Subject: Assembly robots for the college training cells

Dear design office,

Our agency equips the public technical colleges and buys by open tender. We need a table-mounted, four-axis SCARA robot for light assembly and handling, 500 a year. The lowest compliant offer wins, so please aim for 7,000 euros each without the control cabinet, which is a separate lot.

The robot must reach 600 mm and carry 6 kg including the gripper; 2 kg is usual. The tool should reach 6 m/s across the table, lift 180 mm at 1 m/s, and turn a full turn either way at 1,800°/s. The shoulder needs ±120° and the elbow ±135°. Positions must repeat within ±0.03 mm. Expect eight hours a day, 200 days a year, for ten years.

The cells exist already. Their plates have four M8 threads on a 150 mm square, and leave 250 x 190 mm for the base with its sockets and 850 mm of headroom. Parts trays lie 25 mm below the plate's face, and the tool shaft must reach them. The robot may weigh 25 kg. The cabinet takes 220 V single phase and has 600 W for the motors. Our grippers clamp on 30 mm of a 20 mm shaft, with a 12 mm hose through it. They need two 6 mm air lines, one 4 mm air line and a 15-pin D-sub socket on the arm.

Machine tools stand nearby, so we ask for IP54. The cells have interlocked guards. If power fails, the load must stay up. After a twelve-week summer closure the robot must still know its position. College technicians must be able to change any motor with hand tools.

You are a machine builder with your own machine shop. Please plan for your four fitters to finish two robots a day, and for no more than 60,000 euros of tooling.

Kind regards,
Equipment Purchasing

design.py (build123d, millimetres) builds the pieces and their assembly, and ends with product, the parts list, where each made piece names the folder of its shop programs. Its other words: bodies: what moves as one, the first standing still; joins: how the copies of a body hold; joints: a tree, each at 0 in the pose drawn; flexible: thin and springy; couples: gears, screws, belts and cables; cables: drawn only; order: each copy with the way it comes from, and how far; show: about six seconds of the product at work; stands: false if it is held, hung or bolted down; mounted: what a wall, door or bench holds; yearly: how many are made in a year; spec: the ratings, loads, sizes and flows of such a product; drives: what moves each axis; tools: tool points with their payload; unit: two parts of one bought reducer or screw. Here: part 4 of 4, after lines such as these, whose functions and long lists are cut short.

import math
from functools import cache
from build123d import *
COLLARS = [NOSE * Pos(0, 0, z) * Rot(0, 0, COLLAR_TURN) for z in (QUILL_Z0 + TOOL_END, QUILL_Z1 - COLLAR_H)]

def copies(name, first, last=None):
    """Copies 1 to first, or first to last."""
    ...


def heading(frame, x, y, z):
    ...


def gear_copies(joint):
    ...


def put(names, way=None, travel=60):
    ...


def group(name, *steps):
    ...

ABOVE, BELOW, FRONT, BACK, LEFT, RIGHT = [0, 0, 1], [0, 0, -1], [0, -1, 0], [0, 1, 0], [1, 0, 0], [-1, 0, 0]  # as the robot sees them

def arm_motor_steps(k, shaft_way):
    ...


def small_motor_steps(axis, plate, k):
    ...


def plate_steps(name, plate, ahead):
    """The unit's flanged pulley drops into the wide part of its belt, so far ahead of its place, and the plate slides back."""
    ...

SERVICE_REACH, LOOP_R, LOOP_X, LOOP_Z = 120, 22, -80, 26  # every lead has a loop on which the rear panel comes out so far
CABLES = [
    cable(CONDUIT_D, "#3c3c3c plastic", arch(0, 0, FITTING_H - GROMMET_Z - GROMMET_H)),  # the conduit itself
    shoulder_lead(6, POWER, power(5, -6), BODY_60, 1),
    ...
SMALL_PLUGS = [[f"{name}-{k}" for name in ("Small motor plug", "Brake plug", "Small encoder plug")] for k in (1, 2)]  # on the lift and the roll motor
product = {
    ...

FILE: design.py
    # Supply, all from the cabinet (220 V single phase, 3.2 A), which holds the fuses, and whose two-channel stop circuit cuts the drives and lets the brakes close:
    #   drives 1 and 2, 220 V 3-phase, 1.6 A (4.8 A peak): power socket, 4 x 0.75 mm2 to the shoulder and elbow motors
    #   drives 3 and 4, 220 V 3-phase, 1.1 A (3.3 A peak): power socket, 4 x 0.5 mm2 to the lift and roll motors
    #   drives 3 and 4 must short their motors' windings whenever they are off, also without power, to brake a load that falls with the brakes released
    #   24 V 0.6 A brake output, and 24 V for its release: power socket, to the brake button, and on to the lift and roll brakes
    #   24 V 20 mA "drives on" output: signal socket, to the lamp
    #   5 V 0.1 A and a data pair from each drive: signal socket, to the four encoders
    #   3.6 V 0.2 mA from two lithium cells, each behind its own fuse and diode: battery board, signal socket, and a third pair in each encoder cable
    #   earth: power socket to the first stud of the rear panel; from the second to a screw in the base, from the third to one in the outer arm; and one core of each motor cable
    #   user line, 15 cores, 24 V 1 A, and three air tubes, 6 bar: rear panel to user panel
    "cables": CABLES,
    # Screws are of class 12.9 (button heads 10.9) and go in with threadlocker; the elbow stop's takes 25 N m.
    # Those on the ABS covers and in the collar guard take 0.1 N m (M3) or 0.2 N m (M4) and a plastic-safe threadlocker, never an anaerobic one, which cracks ABS.
    # Earth screws and nuts go on dry, over bare metal. The base's earth lead goes in with its screw; its other end, and the arm's, go on the rear panel's studs.
    # Each belt goes on its large pulley first. A spring gauge on the plate sets its tension, the second roll belt's before the first's.
    # The nut housing is tightened only after the quill has been run through both nuts.
    # The quill's nuts go in on transport sleeves, which the quill pushes out; the sleeves are left off
    # Conduit, leads, plugs and user panel are one tested unit. The cover is threaded over its free end, which only then is screwed into the base
    # and plugged into the rear panel, which lies 120 behind the base on its leads' loops, as it does when the cells are changed.
    "order": [
        put("Base-1"), put("Earth terminal-1", ABOVE, 150), put("Toothed washer-1", ABOVE, 150), put("Earth screw-1", ABOVE, 160),
        group("shoulder motor", *arm_motor_steps(1, ABOVE)),
        group("shoulder drive", put(gear_copies("Shoulder")), put("Shoulder inner O-ring-1", BELOW, 20), put("Shoulder flange-1", BELOW),
              put(copies("Shoulder gear screw", 16), BELOW), put("@shoulder motor", BELOW), put(copies("Arm motor screw", 4), BELOW, 110),
              put("End washer-1", ABOVE), put("Cam screw-1", ABOVE), put("Shoulder outer O-ring-1", ABOVE, 20)),
        put("Deck O-ring-1", ABOVE), put("@shoulder drive", ABOVE, 120), put(copies("Deck screw", 8), ABOVE), put(copies("Shoulder stop", 2), ABOVE),
        group("inner link", put("Inner link-1"), put("Shoulder bumper-1", BELOW, 20)), put("@inner link", ABOVE), put(copies("Shoulder link screw", 12), ABOVE),
        group("elbow motor", *arm_motor_steps(2, BELOW)),
        group("screw nut", put("Nut housing-1"), put(["Screw nut-1", "Screw nut bearing-1"], ABOVE), put("Nut cap-1", ABOVE), put(copies("Nut cap screw", 6), ABOVE),
              put("Quill wiper-1", ABOVE), put("Top buffer-1", ABOVE), put("Well O-ring-1", ABOVE, 20), put(copies("Drain spigot", 2), BACK, 20),
              put("Lift pulley-1", BELOW), put(copies("Lift pulley screw", 4), BELOW), put("Lift belt-1", BELOW)),
        group("countershaft", put("Countershaft-1"), put("Pinion-1", BELOW), put("Pinion pin-1", FRONT, 20),
              put("Countershaft key-1", FRONT, 20), put("Counter pulley-1", ABOVE, 90), put("Shaft spacer-1", ABOVE, 80)),
        group("counter unit", put("Tension plate-2"), put("Bearing housing-1", ABOVE), put(copies("Bearing housing screw", 4), ABOVE, 80),
              put(["Bearing inner ring-1", "Bearing outer ring-1"], ABOVE, 70), put(["Ring spacer-1", "Long spacer-1"], ABOVE),
              put(["Bearing inner ring-2", "Bearing outer ring-2"], ABOVE), put("Circlip-1", ABOVE, 20), put("@countershaft", BELOW, 80),
              put("End washer-3", ABOVE), put("Countershaft screw-1", ABOVE), put("First roll belt-1", BELOW)),
        group("lift unit", *small_motor_steps("Lift", 1, 1)), group("roll unit", *small_motor_steps("Roll", 3, 2)),
        group("user panel", put("Cable bracket-1"), put("Panel spigot-1", ABOVE, 20), put(copies("Clinch nut", 4), BELOW, 20), put(copies("Clinch nut", 5, 6), RIGHT, 10), put(copies("Clinch nut", 7, 8), LEFT, 10),
              put("Socket gasket-1", BELOW, 30), put("User socket-1", BELOW, 30), put(copies("Jack screw", 2), ABOVE), put("User plug-1", BELOW, 20),
              put(["Fitting O-ring-2", *copies("Port O-ring", 3), "Port O-ring-7", "Lamp O-ring-1"], ABOVE),
              put(["Conduit fitting-2", *copies("Air port", 2), "Small air port-1", "Brake button-1", "Lamp-1"], ABOVE), put("Harness grommet-2", ABOVE),
              put(["Fitting nut-1", *copies("Port nut", 3), "Port nut-7", "Lamp nut-1"], BELOW, 40),
              put("Bracket leg-1", LEFT, 20), put(copies("Leg screw", 2), LEFT, 20), put("Bracket leg-2", RIGHT, 20), put(copies("Leg screw", 3, 4), RIGHT, 20)),
        group("elbow gear", put(gear_copies("Elbow")), put("Elbow outer O-ring-1", BELOW, 20)),
        put("@elbow gear", ABOVE), put(copies("Elbow link screw", 12), BELOW), put("Elbow seal-1", ABOVE, 20), put("Elbow inner O-ring-1", ABOVE, 20),
        group("elbow stop", put("Stop bush-1"), put("Stop sleeve-1", BELOW, 30)),
        group("outer arm", put("Outer arm-1"), put("@elbow stop", BELOW), put("Elbow stop screw-1", BELOW),
              put(["Spline nut-1", "Spline nut bearing-1"], BELOW), put(copies("Nut flange screw", 6), BELOW), put("Buffer-1", BELOW),
              put("Roll pulley-1", ABOVE), put(copies("Roll pulley screw", 6), ABOVE), put("Second roll belt-1", ABOVE)),
        put("@outer arm", ABOVE), put(copies("Elbow gear screw", 16), ABOVE, 90),
        put("@elbow motor", ABOVE, 90), put(copies("Arm motor screw", 5, 8), ABOVE, 110), put("End washer-2", BELOW), put("Cam screw-2", BELOW),
        group("elbow cap", put("Elbow cap-1"), put("Cap O-ring-1", ABOVE, 20)), put("@elbow cap", BELOW), put(copies("Cap screw", 4), BELOW),
        *plate_steps("counter unit", 2, 22), *plate_steps("roll unit", 3, -8),
        put("@screw nut", ABOVE, 80), put("Quill-1", ABOVE, 200), put(copies("Housing screw", 4), ABOVE, 70), *plate_steps("lift unit", 1, 33),
        put(copies("Arm motor plug", 2) + copies("Arm encoder plug", 2), BACK, 8), put(SMALL_PLUGS[0], LEFT, 8), put(SMALL_PLUGS[1], RIGHT, 8),
        put("Earth terminal-2", ABOVE), put("Toothed washer-2", ABOVE), put("Earth screw-2", ABOVE), put("@user panel", ABOVE, 130), put(copies("Bracket screw", 4), ABOVE, 170),
        put("Rim gasket-1", ABOVE, 270), put(copies("Gasket shim", 13, 16), ABOVE), put("Cover gasket-1", ABOVE), put(copies("Top shim", 4), ABOVE),
        put("Arm cover-1", ABOVE, 270), put(copies("Cover screw", 4), ABOVE, 170), put(copies("Top screw", 4), ABOVE),
        put("Fitting O-ring-1", ABOVE), put("Conduit fitting-1", ABOVE), put("Harness grommet-1", ABOVE),
        group("bottom plate", put("Bottom plate-1"), put("Bottom gasket-1", ABOVE), put(copies("Gasket shim", 6), ABOVE)),
        put("@bottom plate", BELOW), put(copies("Bottom screw", 6), BELOW),
        group("rear panel", put("Rear panel-1"), put([*copies("Standoff", 4), *copies("Holder standoff", 2), *copies("Earth stud", 3)], BACK, 20),
              put([*copies("Socket O-ring", 2), *copies("Port O-ring", 4, 6)], BACK, 30),
              put(["Power socket-1", "Signal socket-1", *copies("Air port", 3, 4), "Small air port-2"], BACK, 30), put([*copies("Socket nut", 2), *copies("Port nut", 4, 6)], FRONT, 30),
              put("Socket gasket-2", FRONT, 30), put("User socket-2", FRONT, 30), put(copies("Jack screw", 3, 4), BACK, 30), put("Battery board-1", FRONT, 30), put(copies("Board screw", 4), FRONT, 30),
              put("Cell holder-1", FRONT, 30), put(copies("Holder screw", 2), FRONT, 30), put(copies("Cell", 2), FRONT, 30),
              put("Rear gasket-1", FRONT, 30), put(copies("Gasket shim", 7, 12), FRONT, 30),
              put(copies("Earth terminal", 3, 5), FRONT, 20), put(copies("Toothed washer", 3, 5), FRONT, 20), put(copies("Earth nut", 3), FRONT, 20),
              put(["Harness plug-1", "Signal plug-1", "User plug-2"], FRONT, 20)),
        put("@rear panel", BACK, SERVICE_REACH), put(copies("Panel screw", 6), BACK, 40),
        put("Nut cover-1", BELOW, 100), put(copies("Nut cover screw", 4), BELOW),
        put("Stop collar-1", BELOW), put("Top collar-1", ABOVE), put(copies("Collar screw", 2), heading(COLLARS[0], 0, 1, 0), 40),
        put("Collar guard-1", ABOVE, 170), put("Guard screw-1", LEFT, 40),
    ],
    "show": [
        {"move": {"shoulder": -45, "elbow": -70, "roll": 90}, "seconds": 1.1},
        {"move": {"lift": -130}, "seconds": 0.5}, {"move": {"lift": 0}, "seconds": 0.5},
        {"move": {"shoulder": 60, "elbow": 95, "roll": -90}, "seconds": 1.6},
        {"move": {"lift": -130}, "seconds": 0.5}, {"move": {"roll": 90}, "seconds": 0.5}, {"move": {"lift": 0}, "seconds": 0.5},
        {"move": {"shoulder": 0, "elbow": 0, "roll": 0}, "seconds": 1.1},
    ],
    "stands": False,
    "mounted": ["Base-1"],
    "spec": {"grams": 21000, "volts": 220, "watts": 600, "ip": 54, "mates": [["Base-1", "holes 150"]]},
}
